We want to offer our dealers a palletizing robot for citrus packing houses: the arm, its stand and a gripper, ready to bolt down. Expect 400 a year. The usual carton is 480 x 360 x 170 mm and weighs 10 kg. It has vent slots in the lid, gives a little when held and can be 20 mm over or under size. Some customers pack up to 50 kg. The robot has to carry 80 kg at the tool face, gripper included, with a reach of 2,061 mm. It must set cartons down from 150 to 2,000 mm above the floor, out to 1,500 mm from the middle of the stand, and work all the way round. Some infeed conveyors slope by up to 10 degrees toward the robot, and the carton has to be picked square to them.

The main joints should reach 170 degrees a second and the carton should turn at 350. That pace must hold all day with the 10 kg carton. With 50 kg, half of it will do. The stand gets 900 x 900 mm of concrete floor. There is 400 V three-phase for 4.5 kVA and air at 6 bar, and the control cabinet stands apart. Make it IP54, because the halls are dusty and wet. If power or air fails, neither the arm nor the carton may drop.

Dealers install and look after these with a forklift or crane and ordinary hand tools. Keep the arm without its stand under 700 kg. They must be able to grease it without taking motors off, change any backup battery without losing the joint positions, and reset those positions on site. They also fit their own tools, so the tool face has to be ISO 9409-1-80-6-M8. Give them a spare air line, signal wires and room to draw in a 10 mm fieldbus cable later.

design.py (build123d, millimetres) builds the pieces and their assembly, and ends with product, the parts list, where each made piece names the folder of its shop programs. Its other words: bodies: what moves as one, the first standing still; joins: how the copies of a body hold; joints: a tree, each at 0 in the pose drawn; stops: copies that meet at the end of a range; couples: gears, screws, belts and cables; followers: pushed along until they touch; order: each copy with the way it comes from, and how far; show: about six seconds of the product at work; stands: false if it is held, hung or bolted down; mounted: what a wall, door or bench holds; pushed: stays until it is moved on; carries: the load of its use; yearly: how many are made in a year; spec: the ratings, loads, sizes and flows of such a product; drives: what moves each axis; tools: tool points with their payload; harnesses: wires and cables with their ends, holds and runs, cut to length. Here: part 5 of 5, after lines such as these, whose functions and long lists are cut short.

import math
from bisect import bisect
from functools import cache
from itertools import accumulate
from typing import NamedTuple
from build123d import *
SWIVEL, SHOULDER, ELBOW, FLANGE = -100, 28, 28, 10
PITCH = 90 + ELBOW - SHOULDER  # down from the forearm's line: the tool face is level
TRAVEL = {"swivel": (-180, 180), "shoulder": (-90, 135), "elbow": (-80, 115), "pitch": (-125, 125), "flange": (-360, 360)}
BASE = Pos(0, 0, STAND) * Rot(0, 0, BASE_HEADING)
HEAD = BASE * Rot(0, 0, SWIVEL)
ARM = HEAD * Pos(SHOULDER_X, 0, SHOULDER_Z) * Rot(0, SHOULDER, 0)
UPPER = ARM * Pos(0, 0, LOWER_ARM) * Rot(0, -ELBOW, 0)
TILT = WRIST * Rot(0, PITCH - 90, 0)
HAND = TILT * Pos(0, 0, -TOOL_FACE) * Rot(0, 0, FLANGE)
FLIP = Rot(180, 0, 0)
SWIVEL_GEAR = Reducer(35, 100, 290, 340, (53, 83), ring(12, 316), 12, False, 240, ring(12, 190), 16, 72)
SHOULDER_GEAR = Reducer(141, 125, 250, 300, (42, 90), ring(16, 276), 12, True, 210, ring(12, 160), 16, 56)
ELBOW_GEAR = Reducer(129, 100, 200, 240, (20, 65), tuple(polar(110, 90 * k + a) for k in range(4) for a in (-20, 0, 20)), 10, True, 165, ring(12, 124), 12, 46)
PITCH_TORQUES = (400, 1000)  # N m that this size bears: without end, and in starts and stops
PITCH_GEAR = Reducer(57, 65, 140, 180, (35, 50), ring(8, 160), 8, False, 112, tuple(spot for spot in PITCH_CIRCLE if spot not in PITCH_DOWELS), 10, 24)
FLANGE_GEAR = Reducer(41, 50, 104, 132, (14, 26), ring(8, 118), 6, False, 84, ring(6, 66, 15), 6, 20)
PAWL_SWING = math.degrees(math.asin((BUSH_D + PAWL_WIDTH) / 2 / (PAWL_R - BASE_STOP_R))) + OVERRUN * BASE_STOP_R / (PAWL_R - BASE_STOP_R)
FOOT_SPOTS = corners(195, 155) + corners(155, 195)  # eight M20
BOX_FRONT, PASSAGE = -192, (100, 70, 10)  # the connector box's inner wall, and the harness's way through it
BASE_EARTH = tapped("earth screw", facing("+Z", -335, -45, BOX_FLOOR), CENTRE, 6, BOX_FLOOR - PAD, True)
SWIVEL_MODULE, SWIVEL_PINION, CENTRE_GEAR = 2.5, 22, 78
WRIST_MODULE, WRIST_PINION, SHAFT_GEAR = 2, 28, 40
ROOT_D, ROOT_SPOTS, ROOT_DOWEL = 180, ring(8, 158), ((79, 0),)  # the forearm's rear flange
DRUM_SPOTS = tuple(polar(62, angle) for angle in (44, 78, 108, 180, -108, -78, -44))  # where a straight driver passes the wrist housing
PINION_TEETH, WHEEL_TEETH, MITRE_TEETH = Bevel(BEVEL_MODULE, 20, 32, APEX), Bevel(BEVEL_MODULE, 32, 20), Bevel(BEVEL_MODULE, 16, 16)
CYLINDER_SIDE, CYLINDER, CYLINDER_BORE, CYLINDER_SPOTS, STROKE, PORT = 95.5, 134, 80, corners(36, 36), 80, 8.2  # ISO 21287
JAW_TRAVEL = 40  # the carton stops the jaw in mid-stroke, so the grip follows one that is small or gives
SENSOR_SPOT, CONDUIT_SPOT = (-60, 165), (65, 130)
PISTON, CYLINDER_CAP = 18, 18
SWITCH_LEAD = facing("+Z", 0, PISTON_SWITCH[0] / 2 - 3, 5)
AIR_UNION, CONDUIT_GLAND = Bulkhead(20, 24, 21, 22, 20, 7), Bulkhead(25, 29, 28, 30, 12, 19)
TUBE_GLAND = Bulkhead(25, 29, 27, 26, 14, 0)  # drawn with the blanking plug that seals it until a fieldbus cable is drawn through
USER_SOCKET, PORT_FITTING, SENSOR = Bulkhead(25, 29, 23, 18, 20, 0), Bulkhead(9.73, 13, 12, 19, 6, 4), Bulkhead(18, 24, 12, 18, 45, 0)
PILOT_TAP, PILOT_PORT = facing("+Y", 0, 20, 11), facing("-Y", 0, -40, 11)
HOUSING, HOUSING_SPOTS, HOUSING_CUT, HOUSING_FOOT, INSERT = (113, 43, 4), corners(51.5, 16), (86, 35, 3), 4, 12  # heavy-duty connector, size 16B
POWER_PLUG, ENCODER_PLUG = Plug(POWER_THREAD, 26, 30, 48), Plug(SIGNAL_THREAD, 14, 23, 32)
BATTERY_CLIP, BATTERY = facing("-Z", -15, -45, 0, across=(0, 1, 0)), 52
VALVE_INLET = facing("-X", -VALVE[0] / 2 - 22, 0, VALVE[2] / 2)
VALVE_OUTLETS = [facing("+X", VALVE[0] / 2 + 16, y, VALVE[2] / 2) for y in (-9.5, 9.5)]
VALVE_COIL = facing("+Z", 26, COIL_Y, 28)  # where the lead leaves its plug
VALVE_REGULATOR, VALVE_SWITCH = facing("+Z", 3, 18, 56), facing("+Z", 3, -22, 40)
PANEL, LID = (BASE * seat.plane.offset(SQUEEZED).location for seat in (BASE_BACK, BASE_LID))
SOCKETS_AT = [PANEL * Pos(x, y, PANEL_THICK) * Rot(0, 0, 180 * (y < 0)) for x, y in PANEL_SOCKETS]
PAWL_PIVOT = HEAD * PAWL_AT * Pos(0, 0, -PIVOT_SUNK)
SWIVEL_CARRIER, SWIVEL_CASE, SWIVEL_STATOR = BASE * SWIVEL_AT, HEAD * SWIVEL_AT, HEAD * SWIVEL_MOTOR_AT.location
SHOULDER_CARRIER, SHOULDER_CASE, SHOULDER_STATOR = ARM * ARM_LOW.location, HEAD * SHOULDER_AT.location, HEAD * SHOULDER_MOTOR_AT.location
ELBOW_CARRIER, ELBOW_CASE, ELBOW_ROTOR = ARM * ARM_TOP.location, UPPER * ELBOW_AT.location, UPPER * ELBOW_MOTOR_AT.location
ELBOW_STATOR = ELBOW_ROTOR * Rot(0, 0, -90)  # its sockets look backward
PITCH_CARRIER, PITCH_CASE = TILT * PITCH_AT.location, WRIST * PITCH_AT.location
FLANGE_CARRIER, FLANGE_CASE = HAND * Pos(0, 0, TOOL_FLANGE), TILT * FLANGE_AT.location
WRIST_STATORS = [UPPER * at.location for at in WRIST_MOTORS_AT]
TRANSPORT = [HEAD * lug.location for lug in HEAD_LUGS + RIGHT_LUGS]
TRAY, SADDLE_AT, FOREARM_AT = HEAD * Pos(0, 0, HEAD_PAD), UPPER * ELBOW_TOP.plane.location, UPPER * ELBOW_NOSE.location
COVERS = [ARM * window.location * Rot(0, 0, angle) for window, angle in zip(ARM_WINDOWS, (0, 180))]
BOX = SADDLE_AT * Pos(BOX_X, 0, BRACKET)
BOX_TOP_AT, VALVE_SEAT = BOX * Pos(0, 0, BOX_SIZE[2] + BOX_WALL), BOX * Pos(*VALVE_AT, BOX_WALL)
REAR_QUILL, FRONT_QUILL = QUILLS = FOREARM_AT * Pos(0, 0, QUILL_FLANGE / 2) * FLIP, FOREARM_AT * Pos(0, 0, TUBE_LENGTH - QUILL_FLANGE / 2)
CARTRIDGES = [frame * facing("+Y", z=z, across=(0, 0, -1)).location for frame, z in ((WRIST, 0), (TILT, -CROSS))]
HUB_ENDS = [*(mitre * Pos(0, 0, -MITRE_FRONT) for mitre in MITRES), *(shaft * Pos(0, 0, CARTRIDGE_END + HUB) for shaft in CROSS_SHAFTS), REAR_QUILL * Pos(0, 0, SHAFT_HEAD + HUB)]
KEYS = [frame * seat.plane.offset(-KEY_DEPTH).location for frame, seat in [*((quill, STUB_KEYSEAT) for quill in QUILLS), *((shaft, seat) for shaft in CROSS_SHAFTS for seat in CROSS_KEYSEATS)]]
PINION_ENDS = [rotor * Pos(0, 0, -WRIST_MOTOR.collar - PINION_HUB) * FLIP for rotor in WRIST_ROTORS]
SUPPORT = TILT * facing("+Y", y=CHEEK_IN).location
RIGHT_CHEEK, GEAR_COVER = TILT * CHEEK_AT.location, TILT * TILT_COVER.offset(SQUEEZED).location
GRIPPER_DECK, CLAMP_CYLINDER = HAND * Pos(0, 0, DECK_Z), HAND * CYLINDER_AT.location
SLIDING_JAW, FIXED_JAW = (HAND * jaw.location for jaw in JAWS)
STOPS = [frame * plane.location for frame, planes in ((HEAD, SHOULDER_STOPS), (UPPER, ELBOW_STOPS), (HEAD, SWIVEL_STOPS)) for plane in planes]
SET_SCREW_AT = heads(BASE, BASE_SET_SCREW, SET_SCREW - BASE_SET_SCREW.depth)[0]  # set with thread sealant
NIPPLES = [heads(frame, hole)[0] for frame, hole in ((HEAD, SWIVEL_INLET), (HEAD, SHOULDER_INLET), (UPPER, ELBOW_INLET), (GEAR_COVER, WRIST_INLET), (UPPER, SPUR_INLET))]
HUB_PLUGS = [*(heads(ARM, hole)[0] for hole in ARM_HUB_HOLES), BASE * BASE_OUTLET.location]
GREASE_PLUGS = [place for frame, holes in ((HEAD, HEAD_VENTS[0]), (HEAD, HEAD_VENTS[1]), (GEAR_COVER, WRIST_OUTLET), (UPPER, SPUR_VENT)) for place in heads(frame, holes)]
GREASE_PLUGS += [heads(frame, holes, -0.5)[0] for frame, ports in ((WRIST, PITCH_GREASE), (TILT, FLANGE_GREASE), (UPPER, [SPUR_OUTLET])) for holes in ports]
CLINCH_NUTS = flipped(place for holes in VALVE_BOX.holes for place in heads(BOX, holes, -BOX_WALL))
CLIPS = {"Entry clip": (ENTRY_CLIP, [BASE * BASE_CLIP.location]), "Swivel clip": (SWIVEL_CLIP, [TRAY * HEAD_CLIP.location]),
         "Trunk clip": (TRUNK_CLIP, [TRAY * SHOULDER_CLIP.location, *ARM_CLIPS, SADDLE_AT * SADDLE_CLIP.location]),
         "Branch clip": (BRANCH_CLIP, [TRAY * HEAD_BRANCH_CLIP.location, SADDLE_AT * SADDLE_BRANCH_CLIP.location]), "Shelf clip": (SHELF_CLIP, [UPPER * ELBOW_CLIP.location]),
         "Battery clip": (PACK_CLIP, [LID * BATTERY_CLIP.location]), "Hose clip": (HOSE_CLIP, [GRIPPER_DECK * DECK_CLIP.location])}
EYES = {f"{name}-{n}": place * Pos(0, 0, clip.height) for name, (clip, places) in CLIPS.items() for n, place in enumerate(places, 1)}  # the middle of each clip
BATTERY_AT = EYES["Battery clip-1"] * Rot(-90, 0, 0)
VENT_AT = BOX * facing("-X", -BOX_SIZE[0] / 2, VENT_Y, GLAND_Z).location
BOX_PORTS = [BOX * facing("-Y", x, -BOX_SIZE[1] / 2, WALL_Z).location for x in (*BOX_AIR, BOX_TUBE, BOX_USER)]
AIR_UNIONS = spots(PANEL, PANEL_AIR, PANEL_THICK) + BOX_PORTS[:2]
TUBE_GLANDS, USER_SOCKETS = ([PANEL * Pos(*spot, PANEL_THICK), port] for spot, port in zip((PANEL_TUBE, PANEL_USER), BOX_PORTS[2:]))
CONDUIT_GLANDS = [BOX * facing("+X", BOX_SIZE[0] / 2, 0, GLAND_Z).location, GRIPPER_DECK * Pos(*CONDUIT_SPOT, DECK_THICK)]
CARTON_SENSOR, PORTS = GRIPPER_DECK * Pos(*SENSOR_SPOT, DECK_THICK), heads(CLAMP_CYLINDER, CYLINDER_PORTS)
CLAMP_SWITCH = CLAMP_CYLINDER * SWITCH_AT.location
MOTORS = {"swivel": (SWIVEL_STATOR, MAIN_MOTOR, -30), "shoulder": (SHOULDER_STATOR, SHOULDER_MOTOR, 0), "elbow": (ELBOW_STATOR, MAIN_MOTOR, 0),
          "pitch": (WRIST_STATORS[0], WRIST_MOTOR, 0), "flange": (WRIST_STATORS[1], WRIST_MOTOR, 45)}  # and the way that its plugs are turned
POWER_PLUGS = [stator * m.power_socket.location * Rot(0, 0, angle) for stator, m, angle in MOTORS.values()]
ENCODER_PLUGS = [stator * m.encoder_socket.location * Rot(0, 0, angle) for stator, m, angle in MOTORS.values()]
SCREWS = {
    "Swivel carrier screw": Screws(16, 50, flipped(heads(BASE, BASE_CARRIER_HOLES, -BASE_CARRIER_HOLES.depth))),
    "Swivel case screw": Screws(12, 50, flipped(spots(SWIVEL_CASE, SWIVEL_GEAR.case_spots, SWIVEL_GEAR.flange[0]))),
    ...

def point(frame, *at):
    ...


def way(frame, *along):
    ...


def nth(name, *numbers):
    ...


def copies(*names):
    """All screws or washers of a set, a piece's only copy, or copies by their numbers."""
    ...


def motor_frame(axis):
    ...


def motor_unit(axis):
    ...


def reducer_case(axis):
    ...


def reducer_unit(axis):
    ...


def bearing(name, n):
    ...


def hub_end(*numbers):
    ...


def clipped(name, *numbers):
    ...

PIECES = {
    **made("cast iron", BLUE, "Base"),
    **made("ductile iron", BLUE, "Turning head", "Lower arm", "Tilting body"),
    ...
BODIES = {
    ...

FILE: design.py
    "upper arm": copies("Elbow housing", reducer_case("Elbow"), "Elbow case O-ring", "Elbow case screw", "Elbow case washer", motor_frame("Elbow"), "Motor O-ring-3", "Elbow motor screw",
                        motor_frame("Pitch"), motor_frame("Flange"), "Wrist motor screw", "Forearm", "Forearm screw", "Forearm washer", "Wrist housing", "Wrist screw",
                        "Wrist washer", "Seal sleeve", nth("Quill shim", 1, 2, 3),
                        *(nth(name, 1, 2) for name in ("Wrist motor O-ring", "Forearm O-ring", "Quill", "Quill seal", "Quill O-ring", "Dowel", "Cross bearing outer")), nth("Shaft bearing outer", 1, 2, 3, 4),
                        reducer_case("Pitch"), "Pitch case O-ring", "Pitch case screw", "Cartridge-1", "Cartridge shim-1", nth("Cartridge screw", 1, 2, 3, 4), "Support bearing inner",
                        "Saddle", "Saddle screw", "Valve box", nth("Clinch nut", 1, 2, 3, 4), "Box lid", "Box gasket", "Box lid screw", "Box vent", "Union nut-5",
                        "Valve", "Valve screw", "Tube gland-2", "User socket-2", "Conduit gland-1",
                        nth("Elbow stop pin", 1, 2), "Elbow stop screw", *(nth(name, 3, 4) for name in ("Stop", "Air union", "Union nut")), *(nth(name, 3, 4, 5) for name in ("Gland nut", "Power plug", "Encoder plug")),
                        nth("Grease nipple", 3, 5), nth("Grease plug", 5, 6, 7, 10), clipped("Trunk", 4), clipped("Branch", 2), clipped("Shelf", 1)),
    "wrist": copies("Tilting body", "Cheek", "Cheek screw", "Cheek washer", nth("Dowel", 3, 4, 6, 7), "Pitch carrier", "Pitch carrier screw", "Pitch carrier washer", "Trunnion seal", "Support bearing outer",
                    "Cartridge-2", "Cartridge shim-2", nth("Cartridge screw", 5, 6, 7, 8), nth("Cross bearing outer", 3, 4), "Gear cover", "Gear cover screw",
                    "Cover gasket", "Grease nipple-4", nth("Grease plug", 4, 8, 9), reducer_case("Flange"), "Flange case O-ring", "Flange case screw"),
    "hand": copies("Tool flange", "Flange carrier", "Flange carrier screw", "Flange dowel", "Dowel-5", "Post", "Tool screw", "Deck", "Deck screw", "Girder screw", "Rail screw",
                   *(nth(name, 1, 2) for name in ("Girder", "Rail")), "Port tee", "Grip valve", nth("Angle", 3, 4), "Angle screw", "Jaw-2", "Jaw pad-2", "Fixed jaw screw",
                   "Cylinder", "Cylinder screw", "Cylinder washer", "Piston switch", "Hose clip", "Hose clip screw", "Carton sensor", "Conduit gland-2", "Carton"),
    "jaw": copies("Jaw-1", "Jaw pad-1", nth("Angle", 1, 2), nth("Carriage", 1, 2), "Carriage screw", "Sliding jaw screw", "Piston rod", nth("Rod coupling", 1, 2), "Pull rod", "Rod screw", "Rod washer"),
    "swivel input": copies("Swivel input", "Centre gear", "Centre gear screw"),
    "swivel rotor": copies("Swivel rotor", "Swivel pinion", "Swivel pinion washer", "Swivel pinion screw"),
    "shoulder rotor": copies("Shoulder rotor", "Shoulder input", "Shoulder input screw"),
    "elbow rotor": copies("Elbow rotor", "Elbow input", "Elbow input screw"),
    "pitch input": copies("Pitch input", "Bevel wheel", "Bevel wheel washer", "End screw-8"),
    "outer shaft": copies("Pitch gear shaft", "Bevel pinion", "Pitch tube", nth("Shaft bearing inner", 1, 2, 3, 4),
                          *(nth(name, 1, 2) for name in ("Pitch sleeve", "Circlip", "Stub bearing outer", "Needle bearing", "Stub seal"))),
    "pitch rotor": copies("Pitch rotor", "Wrist pinion-1", "Wrist pinion washer-1", "Wrist pinion screw-1"),
    "flange input": copies("Flange input", "Mitre gear-4", hub_end(4)),
    "cross shaft": copies("Cross shaft-2", "Mitre gear-3", "Side gear-2", nth("Cross bearing inner", 3, 4), nth("Key", 5, 6), hub_end(3, 6)),
    "idler shaft": copies("Cross shaft-1", "Mitre gear-2", "Side gear-1", nth("Cross bearing inner", 1, 2), nth("Key", 3, 4), hub_end(2, 5)),
    "inner shaft": copies("Flange gear", "Flange tube", "Mitre gear-1", hub_end(1, 7), *(nth(name, 1, 2) for name in ("Stub shaft", "Flange sleeve", "Stub bearing inner", "Key"))),
    "flange rotor": copies("Flange rotor", "Wrist pinion-2", "Wrist pinion washer-2", "Wrist pinion screw-2"),
}


def joined(how, holder, *held):
    return [[copy, copies(holder)[0], how] for copy in copies(*held)]


JOINS = [*joined("weld", "Column", "Floor plate", "Top plate", nth("Gusset", 1, 2, 3, 4)), *joined("weld", "Floor plate", nth("Gusset", 1, 2, 3, 4)),
         *([f"Transport eye-{n}", f"Transport foot-{n}", "weld"] for n in (1, 2, 3, 4)), *joined("press", "Top plate", nth("Foot dowel", 1, 2)),
         *joined("weld", "Pitch tube", nth("Pitch sleeve", 1, 2)), *joined("weld", "Flange tube", nth("Flange sleeve", 1, 2)),
         *joined("press", "Turning head", "Shaft seal-1"), *joined("press", "Tilting body", "Trunnion seal", nth("Dowel", 3, 4)), *joined("press", "Pitch carrier", nth("Dowel", 6, 7)),
         *joined("press", "Wrist housing", "Support bearing inner", "Seal sleeve"), *joined("press", "Elbow housing", "Dowel-1"), *joined("press", "Forearm", "Dowel-2"),
         *joined("press", "Tool flange", "Dowel-5", "Flange dowel"),
         *joined("press", "Quill-1", nth("Shaft bearing outer", 1, 2), "Quill seal-1"), *joined("press", "Quill-2", nth("Shaft bearing outer", 3, 4), "Quill seal-2"),
         *joined("press", "Pitch gear shaft", nth("Shaft bearing inner", 1, 2), "Stub bearing outer-1", "Needle bearing-1", "Stub seal-1"),
         *joined("press", "Bevel pinion", nth("Shaft bearing inner", 3, 4), "Stub bearing outer-2", "Needle bearing-2", "Stub seal-2"),
         *joined("press", "Stub shaft-1", "Stub bearing inner-1"), *joined("press", "Stub shaft-2", "Stub bearing inner-2"),
         *joined("press", "Cartridge-1", nth("Cross bearing outer", 1, 2)), *joined("press", "Cartridge-2", nth("Cross bearing outer", 3, 4)),
         *joined("press", "Cross shaft-1", nth("Cross bearing inner", 1, 2)), *joined("press", "Cross shaft-2", nth("Cross bearing inner", 3, 4)),
         *joined("press", "Base lid", nth("Standoff", 1, 2, 3, 4)), *joined("press", "Valve box", nth("Clinch nut", 1, 2, 3, 4)), *joined("clamp", "Battery clip", "Battery"),
         *([f"Stop-{n}", steel, "press"] for n, steel in enumerate(nth("Stop bush", 1, 2) + nth("Elbow stop pin", 1, 2) + nth("Stop bush", 3, 4), 1)),
         *joined("glue", "Jaw-1", "Jaw pad-1"), *joined("glue", "Jaw-2", "Jaw pad-2"), *joined("glue", "Base", "Harness seal"), *joined("glue", "Box lid", "Box gasket")]


def hinge(name, on, frame, moves=None, drawn_at=None):
    joint = {"name": name, "type": "hinge", "on": on, "moves": moves or name, "at": point(frame), "axis": way(frame)}
    return joint if drawn_at is None else joint | {"range": [end - drawn_at for end in TRAVEL[name]]}


JOINTS = [hinge("swivel", "base", SWIVEL_CARRIER, "head", SWIVEL), hinge("shoulder", "head", SHOULDER_CASE, "lower arm", SHOULDER),
          hinge("elbow", "lower arm", ELBOW_CARRIER * FLIP, "upper arm", ELBOW), hinge("pitch", "upper arm", PITCH_CASE, "wrist", PITCH),
          hinge("flange", "wrist", FLANGE_CASE, "hand", FLANGE), hinge("pawl", "head", PAWL_PIVOT) | {"range": [-PAWL_SWING, PAWL_SWING]},
          {"name": "clamp", "type": "slide", "on": "hand", "moves": "jaw", "at": point(CLAMP_CYLINDER, 0, 0, CYLINDER), "axis": way(CLAMP_CYLINDER), "range": [0, JAW_TRAVEL]},
          hinge("swivel input", "head", SWIVEL_CASE), hinge("swivel rotor", "head", SWIVEL_STATOR), hinge("shoulder rotor", "head", SHOULDER_STATOR),
          hinge("elbow rotor", "upper arm", ELBOW_STATOR), hinge("pitch input", "upper arm", PITCH_CASE), hinge("outer shaft", "upper arm", REAR_QUILL),
          hinge("pitch rotor", "upper arm", WRIST_STATORS[0]), hinge("flange input", "wrist", FLANGE_CASE), hinge("cross shaft", "wrist", CARTRIDGES[1]),
          # The idler's bearings sit in the wrist housing; its angle is counted from the tilting body, which turns about the same axis
          hinge("idler shaft", "wrist", CARTRIDGES[0]), hinge("inner shaft", "upper arm", REAR_QUILL), hinge("flange rotor", "upper arm", WRIST_STATORS[1])]


def geared(follows, drive, ratio, *between, **more):
    return {"follows": follows, "drive": drive, "ratio": ratio, "between": copies(*between), **more}


COUPLES = [geared("swivel input", "swivel", SWIVEL_GEAR.ratio, "Swivel input", "Swivel carrier", unit=True),
           geared("swivel rotor", "swivel input", -CENTRE_GEAR / SWIVEL_PINION, "Swivel pinion", "Centre gear"),
           geared("shoulder rotor", "shoulder", SHOULDER_GEAR.ratio, "Shoulder input", "Shoulder carrier", unit=True),
           geared("elbow rotor", "elbow", ELBOW_GEAR.ratio, "Elbow input", "Elbow carrier", unit=True),
           geared("pitch input", "pitch", PITCH_GEAR.ratio, "Pitch input", "Pitch carrier", unit=True),
           geared("outer shaft", "pitch input", WHEEL_TEETH.teeth / PINION_TEETH.teeth, "Bevel pinion", "Bevel wheel"),
           geared("pitch rotor", "outer shaft", -SHAFT_GEAR / WRIST_PINION, "Wrist pinion-1", "Pitch gear shaft"),
           geared("flange input", "flange", FLANGE_GEAR.ratio, "Flange input", "Flange carrier", unit=True),
           geared("cross shaft", "flange input", 1, "Mitre gear-3", "Mitre gear-4"),
           geared("idler shaft", "cross shaft", -1, "Side gear-1", "Side gear-2"),
           geared("inner shaft", "idler shaft", -1, "Mitre gear-1", "Mitre gear-2"),  # a differential: the inner shaft also turns by -1 x pitch
           geared("flange rotor", "inner shaft", -SHAFT_GEAR / WRIST_PINION, "Wrist pinion-2", "Flange gear")]


def first(*names):
    return {"put": copies(*names)}


def put(frame, travel, *names):
    """The copies come down the frame's z; with a negative travel, up it."""
    return {"put": copies(*names), "from": way(frame, 0, 0, math.copysign(1, travel)), "travel": abs(travel)}


def drive(name, *numbers, clear_by=5):
    s = SCREWS[name]
    return put(s.places[numbers[0] - 1 if numbers else 0], s.length + clear_by, nth(name, *numbers) or name)


def with_washers(name):
    return put(SCREWS[name].places[0], 15, name.replace("screw", "washer")), drive(name)


def slid(frame, lift, across, *names):
    """The copies come in from the side, and then down by lift."""
    return {"put": copies(*names), "path": [way(frame, 0, 0, lift), way(frame, *across, 0)]}


def round_a_neck(frame, points, lift, washer, screw):
    """Each washer and screw of a flange comes in from its own side."""
    return [slid(frame, height, spot, f"{name}-{n}") for n, spot in enumerate(points, 1) for name, height in ((washer, 20), (screw, lift))]


def group(name, *steps_):
    return {"group": name, "steps": list(steps_)}


def built(name):
    return [f"@{name}"]


def grease_plugs(*numbers):
    return [put(GREASE_PLUGS[n - 1], 15, f"Grease plug-{n}") for n in numbers]


def clamp_hub(n):
    return put(HUB_ENDS[n - 1], 20, f"End washer-{n}"), drive("End screw", n)


def quill_steps(n, shaft, gear, end):
    """The gear's bearing is pressed onto the bare shaft, and the other on by both of its rings, so that no press goes through the balls."""
    at = QUILLS[n - 1]
    return (group(f"shaft {n}", first(shaft), put(at, -150, bearing("Shaft", 2 * n)), put(at, -20, f"Needle bearing-{n}")),
            group(f"quill {n}", first(f"Quill-{n}"), put(at, 170, built(f"shaft {n}")), put(at, -70, f"Quill seal-{n}"), put(at, -60, bearing("Shaft", 2 * n - 1)), put(at, -50, f"Circlip-{n}"),
                  put(at, 245, f"Stub shaft-{n}"), put(at, 30, bearing("Stub", n)), put(at, -45, f"Stub seal-{n}"), put(KEYS[n - 1], 60, f"Key-{n}"), put(at, 30, gear), *clamp_hub(end),
                  put(at, 160, f"Quill O-ring-{n}")))


def stop_steps(axis):
    buffer, steel, screw, n = {"Shoulder": (1, "Stop bush", "Stop screw", 1), "Elbow": (3, "Elbow stop pin", "Elbow stop screw", 1), "Swivel": (5, "Stop bush", "Stop screw", 3)}[axis]
    at = STOPS[buffer - 1]
    return put(at, 120, nth(steel, n, n + 1)), drive(screw, n, n + 1), put(at, 60, nth("Stop", buffer, buffer + 1))


def cartridge_steps(n):
    at = CARTRIDGES[n - 1]
    return group(f"cartridge {n}", first(f"Cartridge-{n}"), put(at, -20, bearing("Cross", 2 * n - 1)), put(at, 70, f"Cross shaft-{n}"), put(at, 40, bearing("Cross", 2 * n)),
                 *(put(KEYS[k - 1], 40, f"Key-{k}") for k in (2 * n + 1, 2 * n + 2)), put(at, -30, f"Mitre gear-{n + 1}"), *clamp_hub(n + 1))


def tube_steps(axis):
    return group(f"{axis} tube", first(f"{axis} tube"), put(FOREARM_AT, -20, f"{axis} sleeve-1"), put(FOREARM_AT, 20, f"{axis} sleeve-2"))


def wrist_motor_steps(n, axis):
    end = PINION_ENDS[n - 1]
    return group(f"{axis} motor", first(motor_unit(axis)), put(end, 80, f"Wrist motor O-ring-{n}"), put(end, 50, f"Wrist pinion-{n}"), put(end, 10, f"Wrist pinion washer-{n}"), drive("Wrist pinion screw", n))


def joint_steps(axis, case, n):
    """A main joint: the reducer from the right, the motor from the left, and the screw that draws the input gear onto its shaft."""
    screws = f"{axis} case screw"
    return (put(case, -80, f"{axis} case O-ring"), put(case, -120, reducer_unit(axis)), *(with_washers(screws) if SCREWS[screws].washer else [drive(screws)]),
            put(case, 200, f"Motor O-ring-{n}"), put(case, 260, motor_unit(axis)), drive(f"{axis} motor screw"), drive(f"{axis} input screw"),
            put(NIPPLES[n - 1], 200, f"Grease nipple-{n}"), *stop_steps(axis), put(case, -20, f"{axis} carrier O-ring"))


ORDER = [
    first("Floor plate"), put(BASE, 50, "Column"), put(BASE, 50, nth("Gusset", 1, 2, 3, 4)), put(BASE, 50, "Top plate"), put(BASE, 50, nth("Foot dowel", 1, 2)),
    group("swivel reducer", first(reducer_unit("Swivel")), put(HEAD, 30, "Centre gear"), drive("Centre gear screw"), put(HEAD, 60, "Swivel case O-ring"), put(HEAD, -20, "Swivel carrier O-ring", "Swivel drain O-ring")),
    group("head", first("Turning head"), put(HEAD, -70, "Cable guide-2"), put(HEAD, -70, "Shaft seal"), put(HEAD, -70, built("swivel reducer")), drive("Swivel case screw"),
          put(NIPPLES[0], 70, "Grease nipple-1"), *grease_plugs(1, 2, 3), *stop_steps("Swivel"), put(HEAD, -50, "Pawl"), put(HEAD, -60, "Pivot screw")),
    group("base", first("Base"), put(HUB_PLUGS[2], 20, "Hub plug-3"), put(BASE, 110, "Swivel stop pin"), put(SET_SCREW_AT, 170, "Set screw"), put(BASE, 70, "Cable guide-1"), put(BASE, 60, "Cable tube"),
          put(BASE, 170, built("head")), drive("Swivel carrier screw")),
    put(BASE, 50, built("base")), *round_a_neck(BASE, FOOT_SPOTS, 70, "Foot washer", "Foot bolt"),
    group("Swivel motor", first(motor_unit("Swivel")), put(HEAD, -60, "Motor O-ring-1"), put(HEAD, -50, "Swivel pinion"), put(HEAD, -30, "Swivel pinion washer"), drive("Swivel pinion screw")),
    put(HEAD, 450, built("Swivel motor")), drive("Swivel motor screw"),
    *joint_steps("Shoulder", SHOULDER_CASE, 2), slid(HEAD, 2, (0, -250), "Cable bracket"), drive("Bracket screw"),
    {"put": copies("Lower arm"), "path": [way(ARM, 0, -38, 0), way(ARM, 0, 0, 400)]}, drive("Shoulder carrier screw", clear_by=130),
    group("elbow", first("Elbow housing"), *joint_steps("Elbow", ELBOW_CASE, 3)), put(ELBOW_CASE, 100, built("elbow")), drive("Elbow carrier screw"), put(ELBOW_CASE, -60, nth("Hub plug", 1, 2)),
    *quill_steps(1, "Pitch gear shaft", "Flange gear", 7), put(FOREARM_AT, 180, built("quill 1")), put(FOREARM_AT, -20, "Grease nipple-5"), *grease_plugs(5, 10),
    wrist_motor_steps(1, "Pitch"), put(FOREARM_AT, -100, built("Pitch motor")), wrist_motor_steps(2, "Flange"), put(FOREARM_AT, -100, built("Flange motor")), drive("Wrist motor screw"),
    *quill_steps(2, "Bevel pinion", "Mitre gear-1", 1), cartridge_steps(1), cartridge_steps(2),
    group("pitch reducer", first(reducer_unit("Pitch")), put(PITCH_CASE, -20, nth("Dowel", 6, 7)), put(PITCH_CASE, 50, "Pitch case O-ring"), put(PITCH_CASE, 30, "Bevel wheel"), put(PITCH_CASE, 20, "Bevel wheel washer"), drive("End screw", 8)),
    group("flange reducer", first(reducer_unit("Flange")), put(TILT, 50, "Flange case O-ring"), put(TILT, 30, "Mitre gear-4"), *clamp_hub(4)),

    group("tilting body", first("Tilting body"), *grease_plugs(8, 9), put(SUPPORT, -40, bearing("Support", 1)), put(SUPPORT, -30, "Trunnion seal"), put(SUPPORT, -30, nth("Dowel", 3, 4)),
          put(TILT, -70, built("flange reducer")), drive("Flange case screw"), put(SUPPORT, 50, "Cartridge shim-2"), put(SUPPORT, 100, built("cartridge 2")), drive("Cartridge screw", 5, 6, 7, 8)),
    group("wrist housing", first("Wrist housing"), *grease_plugs(6, 7), put(SUPPORT, 40, "Seal sleeve"), put(FOREARM_AT, -20, "Quill shim-1"), put(FOREARM_AT, -170, built("quill 2"))),
    tube_steps("Flange"), tube_steps("Pitch"),
    # The wrist is built on the forearm, at the bench: its screws are driven while the housing is still bare.
    group("forearm", first("Forearm"), put(FOREARM_AT, 30, "Dowel-2", "Forearm O-ring-2", "Quill shim-3"), put(FOREARM_AT, 110, built("wrist housing")),
          *round_a_neck(FOREARM_AT, DRUM_SPOTS, 40, "Wrist washer", "Wrist screw"),
          put(PITCH_CASE, -60, built("pitch reducer")), drive("Pitch case screw"),
          put(SUPPORT, 20, "Cartridge shim-1"), put(SUPPORT, 70, built("cartridge 1")), drive("Cartridge screw", 1, 2, 3, 4), put(SUPPORT, 220, built("tilting body")),
          put(RIGHT_CHEEK, 30, "Cheek"), *with_washers("Pitch carrier screw"), *with_washers("Cheek screw"), put(SUPPORT, 40, "Side gear-1"), put(SUPPORT, 40, "Side gear-2"), *clamp_hub(5), *clamp_hub(6),
          put(GEAR_COVER, 20, "Cover gasket"), put(GEAR_COVER, 20, "Gear cover"), drive("Gear cover screw"), put(GEAR_COVER, 20, "Grease nipple-4", "Grease plug-4"),
          put(HAND, -20, "Tool flange"), put(HAND, -20, "Flange dowel"), drive("Flange carrier screw"),
          put(FOREARM_AT, -520, built("Flange tube")), put(FOREARM_AT, -560, built("Pitch tube"))),
    put(FOREARM_AT, 100, "Dowel-1", "Forearm O-ring-1", "Quill shim-2"), put(FOREARM_AT, 110, built("forearm")), *round_a_neck(FOREARM_AT, ROOT_SPOTS, 50, "Forearm washer", "Forearm screw"),
    put(HAND, -30, "Dowel-5"), put(HAND, -30, "Post"), drive("Tool screw"),
    group("gripper", first("Deck"), put(HAND, 30, nth("Girder", 1, 2)), drive("Girder screw"), put(HAND, 60, "Carton sensor", "Conduit gland-2"), put(HAND, -10, "Hose clip"), drive("Hose clip screw"),
          put(HAND, -30, nth("Rail", 1, 2)), drive("Rail screw"), put(SLIDING_JAW, 150, nth("Carriage", 1, 2)), put(HAND, -30, nth("Angle", 1, 2, 3, 4)), drive("Carriage screw"), drive("Angle screw"),
          put(FIXED_JAW, -50, "Jaw-2"), drive("Fixed jaw screw"), put(HAND, -260, "Cylinder", "Piston rod", "Piston switch"), *with_washers("Cylinder screw"), put(PORTS[0], 15, "Port tee", "Grip valve")),
    put(HAND, -30, built("gripper")), drive("Deck screw"), *(put(SLIDING_JAW, 30, name) for name in ("Rod coupling-1", "Pull rod", "Rod coupling-2")),
    put(HAND, -130, "Jaw-1"), drive("Sliding jaw screw"), *with_washers("Rod screw"),
    put(SLIDING_JAW, -20, "Jaw pad-1"), put(FIXED_JAW, 20, "Jaw pad-2"),
    group("valve box", first("Valve box"), put(CLINCH_NUTS[0], 5, nth("Clinch nut", 1, 2)), put(CLINCH_NUTS[2], 5, nth("Clinch nut", 3, 4)),
          put(BOX_PORTS[0], 30, nth("Air union", 3, 4), "Tube gland-2", "User socket-2"), put(BOX_PORTS[0], -30, nth("Union nut", 3, 4), nth("Gland nut", 3, 4)),
          put(CONDUIT_GLANDS[0], 30, "Conduit gland-1"), put(CONDUIT_GLANDS[0], -20, "Gland nut-5"), put(VENT_AT, 20, "Box vent"), put(VENT_AT, -20, "Union nut-5")),
    put(BOX, 30, "Saddle"), put(BOX, 30, built("valve box")), drive("Saddle screw"), put(BOX, 120, "Valve"), drive("Valve screw"),
    put(COVERS[0], 20, nth("Arm cover", 1, 2)), drive("Arm cover screw"), put(COVERS[0], -20, "Inner cover"), drive("Inner cover screw"),
    {"put": copies("Harness seal"), "path": [way(BASE, -60, 0, 0), way(BASE, 0, 0, 200)]}, put(BASE, 30, "Earth lock washer"), drive("Earth screw"),
    slid(BASE, 40, (-250, 0), "Entry clip"), drive("Entry clip screw"),
    *(step for name in ("Swivel clip", "Trunk clip", "Branch clip", "Shelf clip") for n, place in enumerate(CLIPS[name][1], 1) for step in (put(place, 5, f"{name}-{n}"), drive(f"{name} screw", n))),
    *(put(plug, 12, f"{name}-{n}") for name, plugs in (("Power plug", POWER_PLUGS), ("Encoder plug", ENCODER_PLUGS)) for n, plug in enumerate(plugs, 1)),
    group("connector plate", first("Connector plate"), put(PANEL, 30, nth("Panel socket", 1, 2), nth("Air union", 1, 2), "Tube gland-1", "User socket-1"), drive("Socket screw"),
          put(PANEL, -30, nth("Union nut", 1, 2), nth("Gland nut", 1, 2))),
    put(PANEL, 20, "Plate gasket"), put(PANEL, 40, built("connector plate")), drive("Plate screw"),
    group("base lid", first("Base lid"), put(LID, 20, nth("Standoff", 1, 2, 3, 4)), put(LID, -20, "Battery board"), drive("Board screw"),
          put(LID, -20, "Battery clip"), put(BATTERY_AT, 50, "Battery"), drive("Battery clip screw")),
    put(LID, 5, "Lid gasket"), put(LID, 40, built("base lid")), drive("Base lid screw"),
    group("box lid", first("Box lid"), put(BOX, -30, "Box gasket")), put(BOX, 40, built("box lid")), drive("Box lid screw", 1, 2), drive("Box lid screw", 3, 4),
    *(step for n, lug in enumerate(TRANSPORT, 1) for step in (group(f"transport {n}", first(f"Transport foot-{n}"), put(lug, 20, f"Transport eye-{n}")), put(lug, 20, built(f"transport {n}")))),
    drive("Transport screw", 1, 2, 3, 4), drive("Transport screw", 5, 6, 7, 8), put(HAND, -200, "Carton"),
]

# The cabinet (400 V three-phase, 4.5 kVA) holds the five servo amplifiers, the brake outputs and the two-channel stop circuit, whose contactors
# cut the drives and let the brakes close. A padlocked switch cuts the drives and the brake supply, but not the encoders.
# The cabinet's cables end at the sockets in the connector plate.
#   Motor power, 400 V:  amplifiers > power socket > three single cores a motor > M23 plug; shoulder 14 A, swivel and elbow 9 A, pitch and flange 3.5 A
#   Brakes, 24 V, 0.8 A: brake outputs > power socket > two more cores to the same plugs
#   Encoders, 5 V, 0.15 A: axis boards > signal socket > one screened cable an encoder (supply, data pair, battery) > M12 plug
#   Encoder backup, 3.6 V, 0.1 mA: lithium pack > fuse and diode on the battery board > signal socket's battery pins
#   Tool, 24 V, 0.5 A: cabinet I/O > user socket > 23 cores and earth > valve box > valve coils (outputs 1 and 2), carton sensor, pressure switch and piston switch (inputs 1 to 3)
#   Air, 6 bar: two 10 mm lines > valve box; line 1 > valve > two 6 mm hoses in the conduit > cylinder; line 2 is spare
#     One coil opens the jaw and the other closes it; without power the valve stays where it is.
#     Without air the non-return inlet keeps the grip, and with a torn hose the grip valve on the cylinder does.
#   Screens: every encoder and user cable has one, clamped in the plugs' shells at both ends
# Power runs in fine-stranded single cores and signals in thin cables, which bear the twist and the loops of the joints. Through the swivel they lie untied
# in a greased braid, and are clipped with the axis at zero. The hoses pass the base's clip by, so they twist over 950 mm, from the connector plate to the head,
# and the empty fieldbus tube turns in its gland.
def end(on, by, frame, at=(0, 0, 0), out=(0, 0, 1), **more):
    return {"on": copies(on)[0], "by": by, "at": point(frame, *at), "out": way(frame, *out), **more}


def behind(on, by, frame, b, **more):
    return end(on, by, frame, (0, 0, -b.tail), (0, 0, -1), **more)


def breakout(frame, at, along):
    return {"at": point(frame, *at), "along": way(frame, *along)}


def beyond(clip, distance):
    return breakout(EYES[clip], (0, distance, 0), (0, math.copysign(1, distance), 0))


def held(clip):
    return {"by": clip, **beyond(clip, 0)}


def run(start, length, stop, frame=None, *through, cover=None):
    via = [start, length, *(point(frame, *p) for p in through), stop]
    return {"via": via, "cover": cover} if cover else via


def hose(start, stop, d, bore):
    return {"kind": f"PU hose {d}x{bore}", "d": d, "from": start, "to": stop}


MOTOR_CORES = {"swivel": (2.5, 9), "shoulder": (4, 14), "elbow": (2.5, 9), "pitch": (0.75, 3.5), "flange": (0.75, 3.5)}  # mm2, amps
SIGNAL_CABLE, SIGNAL_COLOURS = "6x0.2 screened torsion robot cable", ("red", "black", "blue", "white", "orange", "grey")  # three twisted pairs


def motor_wires(k, axis):
    size, amps = MOTOR_CORES[axis]
    cores = [(f"{axis} U", size, "black", amps), (f"{axis} V", size, "brown", amps), ("PE", size, "green-yellow", 0),
             (f"{axis} brake+", 0.5, "red", 0.8), (f"{axis} brake-", 0.5, "blue", 0.8), (f"{axis} W", size, "grey", amps)]
    return [[net, f"power.{6 * k + pin}", f"{axis} power.{pin}", f"{mm2} mm2 {colour} flex PTFE 600 V", load] for pin, (net, mm2, colour, load) in enumerate(cores, 1)]


def signal_cable(start, stop, first_pins, nets):
    """Six cores of (net, amps), on successive pins from the first at each end."""
    return {"kind": SIGNAL_CABLE, "from": start, "to": stop,
            "cores": [[net, *(str(pin + n) for pin in first_pins), colour, load] for n, ((net, load), colour) in enumerate(zip(nets, SIGNAL_COLOURS))]}


def encoder_cable(k, axis):
    nets = [(f"{axis} 5V", 0.15), (f"{axis} 0V", 0.15), (f"{axis} data+", 0.02), (f"{axis} data-", 0.02), (f"BAT{k + 1}", 0), ("GND", 0)]
    return signal_cable("signal", f"{axis} signal", (6 * k + 1, 1), nets)


AIR_HOSE, FIELDBUS_TUBE = (10, 7), (14, 12)
USER_NETS = [(f"user {pin}", 0.5) for pin in range(1, 24)] + [("PE", 0)]
ARM_HARNESS = {
    "name": "Arm", "after": "Encoder plug-5",
    "ends": {**{name: end("Connector plate", "heavy-duty 32", place, (0, 0, -INSERT), (0, 0, -1), drawn=f"Panel socket-{n}", amps=16, keyed="coding pins")
                for n, (name, place) in enumerate(zip(("power", "signal"), SOCKETS_AT), 1)},
             **{f"{axis} {name}": end(f"{axis.title()} {part}", kind, places[k], (plug.reach, 0, plug.height), (1, 0, 0), drawn=f"{piece}-{k + 1}", keyed="axis label and lead length")
                for name, part, kind, plug, places, piece in (("power", "brake", "M23 6", POWER_PLUG, POWER_PLUGS, "Power plug"), ("signal", "encoder", "M12 8", ENCODER_PLUG, ENCODER_PLUGS, "Encoder plug"))
                for k, axis in enumerate(MOTORS)},
             "user in": behind("Connector plate", "M23 24", USER_SOCKETS[0], USER_SOCKET, drawn="User socket-1"),
             "user out": end("User socket-2", "M23 24", USER_SOCKETS[1], (0, 0, USER_SOCKET.nose)),
             **{f"air {n} in": behind(f"Air union-{n}", "fitting", AIR_UNIONS[n - 1], AIR_UNION) for n in (1, 2)},
             **{f"air {n} out": end(f"Air union-{n + 2}", "fitting", AIR_UNIONS[n + 1], (0, 0, AIR_UNION.nose)) for n in (1, 2)},
             "tube in": behind("Tube gland-1", "fitting", TUBE_GLANDS[0], TUBE_GLAND), "tube out": end("Tube gland-2", "fitting", TUBE_GLANDS[1], (0, 0, TUBE_GLAND.nose)),
             "earth": end("Earth screw", "ring M6", BASE * BASE_EARTH.plane.location, out=(1, 0, 0), row=way(BASE)),
             "backup": {"board": "Battery board-1", "ref": "J3"}},
    "holds": {"base": held("Entry clip-1"), "head": held("Swivel clip-1"), **{name: held(f"Trunk clip-{n}") for n, name in enumerate(("shoulder", "arm low", "arm high", "elbow"), 1)},
              "tray": held("Branch clip-1"), "saddle": held("Branch clip-2"), "shelf": held("Shelf clip-1"),
              "base fork": breakout(BASE, (BOX_FRONT - 10, 0, 39), (1, 0, 0)), "head fork": beyond("Swivel clip-1", 28), "shell fork": breakout(HEAD, (10, 152, 420), (3, 1, 0)),
              "elbow fork": beyond("Trunk clip-4", 28), "box fork": breakout(UPPER, (255, -255, 335), (2, 2, 3)),
              "saddle fork": beyond("Branch clip-2", 25), "shelf fork": beyond("Shelf clip-1", -25)},
    "runs": [run("power", 205, "base", cover="ties"), run("signal", 173, "base", BASE, (-310, 45, 60), cover="ties"), run("user in", 195, "base", cover="ties"),
             run("power", 215, "earth", BASE, (-315, -45, 115), (-285, -55, 50)), run("signal", 190, "backup", BASE, (-325, 40, 90)),
             run("base", 48, "base fork", cover="braid"), *(run(name, length, "base fork") for name, length in (("tube in", 224), ("air 1 in", 245), ("air 2 in", 245))),
             {"via": ["base fork", 700, *(point(BASE, *p) for p in ((-180, 0, 40), (-115, 0, 44), (-35, 0, 82), (0, 0, 160), (0, 0, 260))),
                      *(point(HEAD, *p) for p in ((0, -10, 325), (0, -55, 368), (-12, -125, 366))), "head"], "cover": "braid"},
             run("head", 28, "head fork", cover="braid"), run("head fork", 260, "shoulder", HEAD, (-205, -170, 360), (-232, -228, 358), cover="braid"),
             run("head fork", 87, "tray", cover="brown sleeve"),
             run("tray", 155, "swivel power", cover="sleeve"), run("tray", 250, "swivel signal", HEAD, (-262, -95, 400), (-225, -75, 465)),
             run("tray", 510, "shell fork", HEAD, (-250, -60, 358), (-258, 0, 365), (-222, 88, 375), (-160, 125, 390), (-60, 135, 412), cover="brown sleeve"),
             run("shell fork", 100, "shoulder power", cover="brown sleeve"), run("shell fork", 150, "shoulder signal", cover="brown sleeve"),
             run("shoulder", 715, "arm low", HEAD, (130, -288, 565), cover="braid"), run("arm low", 266, "arm high", cover="braid"), run("arm high", 710, "elbow", UPPER, (0, -280, 45), cover="braid"),
             run("elbow", 28, "elbow fork", cover="braid"), run("elbow fork", 98, "box fork", cover="braid"),
             run("box fork", 195, "air 1 out"), run("box fork", 175, "air 2 out"), run("box fork", 165, "tube out"), run("box fork", 125, "user out", cover="sleeve"),
             run("elbow fork", 200, "saddle", UPPER, (240, -222, 295), cover="sleeve"), run("saddle", 25, "saddle fork", cover="sleeve"),
             run("saddle fork", 125, "pitch power", cover="sleeve"), run("saddle fork", 185, "pitch signal", UPPER, (45, -150, 312)),
             run("saddle fork", 430, "shelf", UPPER, (60, -205, 295), (-15, -200, 250), (-50, -140, 195), (-30, -60, 152), cover="sleeve"), run("shelf", 25, "shelf fork", cover="sleeve"),
             run("shelf fork", 205, "elbow power", UPPER, (-55, 90, 138), (-100, 122, 92), cover="brown sleeve"), run("shelf fork", 230, "elbow signal", UPPER, (-50, 130, 125)),
             run("shelf fork", 175, "flange power", UPPER, (-32, 120, 138), cover="brown sleeve"), run("shelf fork", 155, "flange signal", UPPER, (-52, 105, 152))],
    "wires": [["PE", "power.31", "earth.1", "4 mm2 green-yellow"], *(wire for k, axis in enumerate(MOTORS) for wire in motor_wires(k, axis)),
              *([net, f"backup.{2 * k + pin}", f"signal.{6 * k + 4 + pin}", f"AWG26 {colour}"] for k in range(5) for pin, net, colour in ((1, f"BAT{k + 1}", "red"), (2, "GND", "black")))],
    "cables": [*(encoder_cable(k, axis) for k, axis in enumerate(MOTORS)), *(signal_cable("user in", "user out", (n + 1, n + 1), USER_NETS[n:n + 6]) for n in range(0, 24, 6)),
               *(hose(f"air {n} in", f"air {n} out", *AIR_HOSE) for n in (1, 2)), hose("tube in", "tube out", *FIELDBUS_TUBE)]}
CLAMP_HARNESS = {
    "name": "Clamp", "after": "Encoder plug-5",
    "ends": {"user": behind("Valve box", "M23 24", USER_SOCKETS[1], USER_SOCKET, drawn="User socket-2"), "coil": end("Valve", "lead", VALVE_SEAT * VALVE_COIL.location),
             "switch": end("Valve", "lead", VALVE_SEAT * VALVE_SWITCH.location),
             "piston": end("Piston switch", "M8 4", CLAMP_SWITCH * SWITCH_LEAD.location, fitted_in_place=True),
             "sensor": end("Carton sensor", "M12 4", CARTON_SENSOR, (0, 0, SENSOR.nose), fitted_in_place=True),
             **{f"valve {name}": end("Valve", "fitting", VALVE_SEAT * port.location) for name, port in zip("AB", VALVE_OUTLETS)},
             **{name: end(piece, "fitting", port, (0, 0, PORT_FITTING.nose)) for name, piece, port in zip(("open", "close"), ("Port tee", "Grip valve"), PORTS)}},
    "holds": {**{name: {"by": f"Conduit gland-{n}", **breakout(CONDUIT_GLANDS[n - 1], (0, 0, 10), (0, 0, 1))} for n, name in enumerate(("box", "deck"), 1)},
              "box fork": breakout(CONDUIT_GLANDS[0], (0, 0, -22), (0, 0, 1)), "hoses": held("Hose clip-1")},
    "runs": [run("user", 85, "box fork"), run("user", 150, "coil", BOX, (35, 10, 70)), run("user", 110, "switch", BOX, (25, -25, 70)),
             run("valve A", 75, "box fork"), run("valve B", 76, "box fork"), run("box fork", 32, "box"),
             run("box", 1440, "deck", UPPER, (600, 30, 370), (850, 130, 440), (1080, 240, 270), (1190, 230, 20), (1110, 165, -110), cover="grey conduit 14"),
             run("deck", 132, "hoses", HAND, (CONDUIT_SPOT[0] - 25, 128, -305)), run("hoses", 245, "open", HAND, (-180, 112, -328)), run("hoses", 130, "close"),
             run("hoses", 195, "piston", HAND, (-160, 122, -305)), run("hoses", 350, "sensor", HAND, (-95, 100, -305), (-130, 72, -272), (-120, 100, -190), (-75, 150, -160))],
    "wires": [["user 3", "user.3", "coil.1", "AWG22 red", 0.1], ["user 4", "user.4", "coil.2", "AWG22 black", 0.1], ["user 10", "user.10", "coil.3", "AWG22 white", 0.1],
              ["user 6", "user.6", "switch.1", "AWG22 brown", 0.02], ["user 7", "user.7", "switch.2", "AWG22 blue", 0.02]],
    "cables": [{"kind": "3x0.25 robot cable", "from": "user", "to": "sensor", "cores": [["user 1", "1", "1", "brown", 0.1], ["user 2", "2", "3", "blue", 0.1], ["user 5", "5", "4", "black", 0.02]]},
               {"kind": "2x0.14 robot cable", "from": "user", "to": "piston", "cores": [["user 8", "8", "1", "brown", 0.02], ["user 9", "9", "4", "blue", 0.02]]},
               hose("valve A", "open", 6, 4), hose("valve B", "close", 6, 4)]}
AIR_LINE = {"name": "Valve supply", "after": "Encoder plug-5",
            "ends": {"union": behind("Air union-3", "fitting", AIR_UNIONS[2], AIR_UNION), "valve": end("Valve", "fitting", VALVE_SEAT * VALVE_INLET.location)},
            "runs": [run("union", 112, "valve")], "cables": [hose("union", "valve", *AIR_HOSE)]}
BATTERY_LEAD = {"name": "Battery", "after": "Battery clip screw-1",
                "ends": {"pack": end("Battery", "lead", BATTERY_AT, (0, 0, BATTERY / 2)), "board": {"board": "Battery board-1", "ref": "J1"}},
                "runs": [run("pack", 85, "board")], "wires": [["PACK1", "pack.1", "board.1", "AWG26 red"], ["GND", "pack.2", "board.2", "AWG26 black"]]}
PILOT_LINE = {"name": "Grip pilot", "after": "Encoder plug-5",
              "ends": {"tee": end("Port tee", "fitting", PORTS[0] * PILOT_TAP.location), "pilot": end("Grip valve", "fitting", PORTS[1] * PILOT_PORT.location)},
              "runs": [run("tee", 58, "pilot")], "cables": [hose("tee", "pilot", 6, 4)]}
HARNESSES = [ARM_HARNESS, CLAMP_HARNESS, AIR_LINE, PILOT_LINE, BATTERY_LEAD]

# The post hangs the carton 650 mm under the pitch axis. A full-speed swing of 55 kg at full reach asks 900 N m there, within the reducer's peak (the motor gives 1400).
# In steady work the controller keeps to the rated torque: full speed with up to 12 kg in the clamp, 110 degrees a second with 55 kg.
RATINGS = {"swivel": (1900, 4700, 170), "shoulder": (4100, 8000, 170), "elbow": (1900, 4000, 170), "pitch": (*PITCH_TORQUES, 170), "flange": (120, 240, 350)}  # N m, N m, degrees a second


def pose(swivel, shoulder, elbow, flange, seconds):
    """The pitch axis keeps the carton level."""
    return {"move": {"swivel": swivel, "shoulder": shoulder, "elbow": elbow, "pitch": elbow - shoulder, "flange": flange}, "seconds": seconds}


product = {
    "name": "Five-axis palletizing robot, 80 kg",
    "yearly": 400,
    "pieces": PIECES,
    "bodies": BODIES,
    "joins": JOINS,
    "joints": JOINTS,
    "stops": [{"joint": "clamp", "at": JAW_TRAVEL, "between": ["Piston rod-1", "Cylinder-1"]}, {"joint": "clamp", "at": 0, "between": ["Jaw pad-1", "Carton-1"]},
              {"joint": "pawl", "at": PAWL_SWING, "between": ["Pawl-1", "Stop-5"]}, {"joint": "pawl", "at": -PAWL_SWING, "between": ["Pawl-1", "Stop-6"]}],
    "followers": [{"joint": "pawl", "between": ["Pawl-1", "Swivel stop pin-1"], "pushed": True}],
    "couples": COUPLES,
    "drives": [*({"joint": axis, "by": copies(f"{axis.title()} motor", f"{axis.title()} rotor"), "rated": rated, "peak": peak, "speed": speed, "brake": True}
                 | ({"with": "pitch"} if axis == "flange" else {}) for axis, (rated, peak, speed) in RATINGS.items()),
               {"joint": "clamp", "by": ["Cylinder-1", "Piston rod-1"], "rated": 2540, "peak": 2820, "speed": 150}],  # closing, at 6 bar
    "tools": [{"on": "Tool flange-1", "at": point(HAND), "payload_kg": 80}],
    "carries": [{"on": ["Jaw-1", "Jaw-2"], "newtons": 540}],  # the payload less the clamp
    "harnesses": HARNESSES,
    "order": ORDER,
    "show": [pose(35, -10, -15, 30, 1), pose(100, 35, -25, 90, 1.3), pose(100, 61, -24, 90, 1), {"move": {"clamp": JAW_TRAVEL}, "seconds": 0.4},
             {"move": {"clamp": 0}, "seconds": 0.4}, pose(100, 30, -25, 90, 0.9), pose(0, 0, 0, 0, 1.5)],
    "stands": False,
    "mounted": ["Floor plate-1"],
    # 550 kg of arm; the pedestal's 390 kg and the clamp's 25 kg are estimates. The cabinet takes 4.5 kVA.
    # The wrist is sealed to IP67 and the rest to IP54
    "spec": {"grams": 550000 + 390000 + 25000, "volts": 400, "watts": 4500, "ip": 54, "mates": [["Tool flange-1", "PCD 80"]],
             "flows": [{"of": "air", "bar": 6, "in": point(port, 0, 0, PORT_FITTING.nose - 2), "out": point(CLAMP_CYLINDER, 24, 0, z), "bore": 2}
                       for port, z in zip(PORTS, (CYLINDER_CAP + 4, CYLINDER - CYLINDER_CAP - 4))]},
}
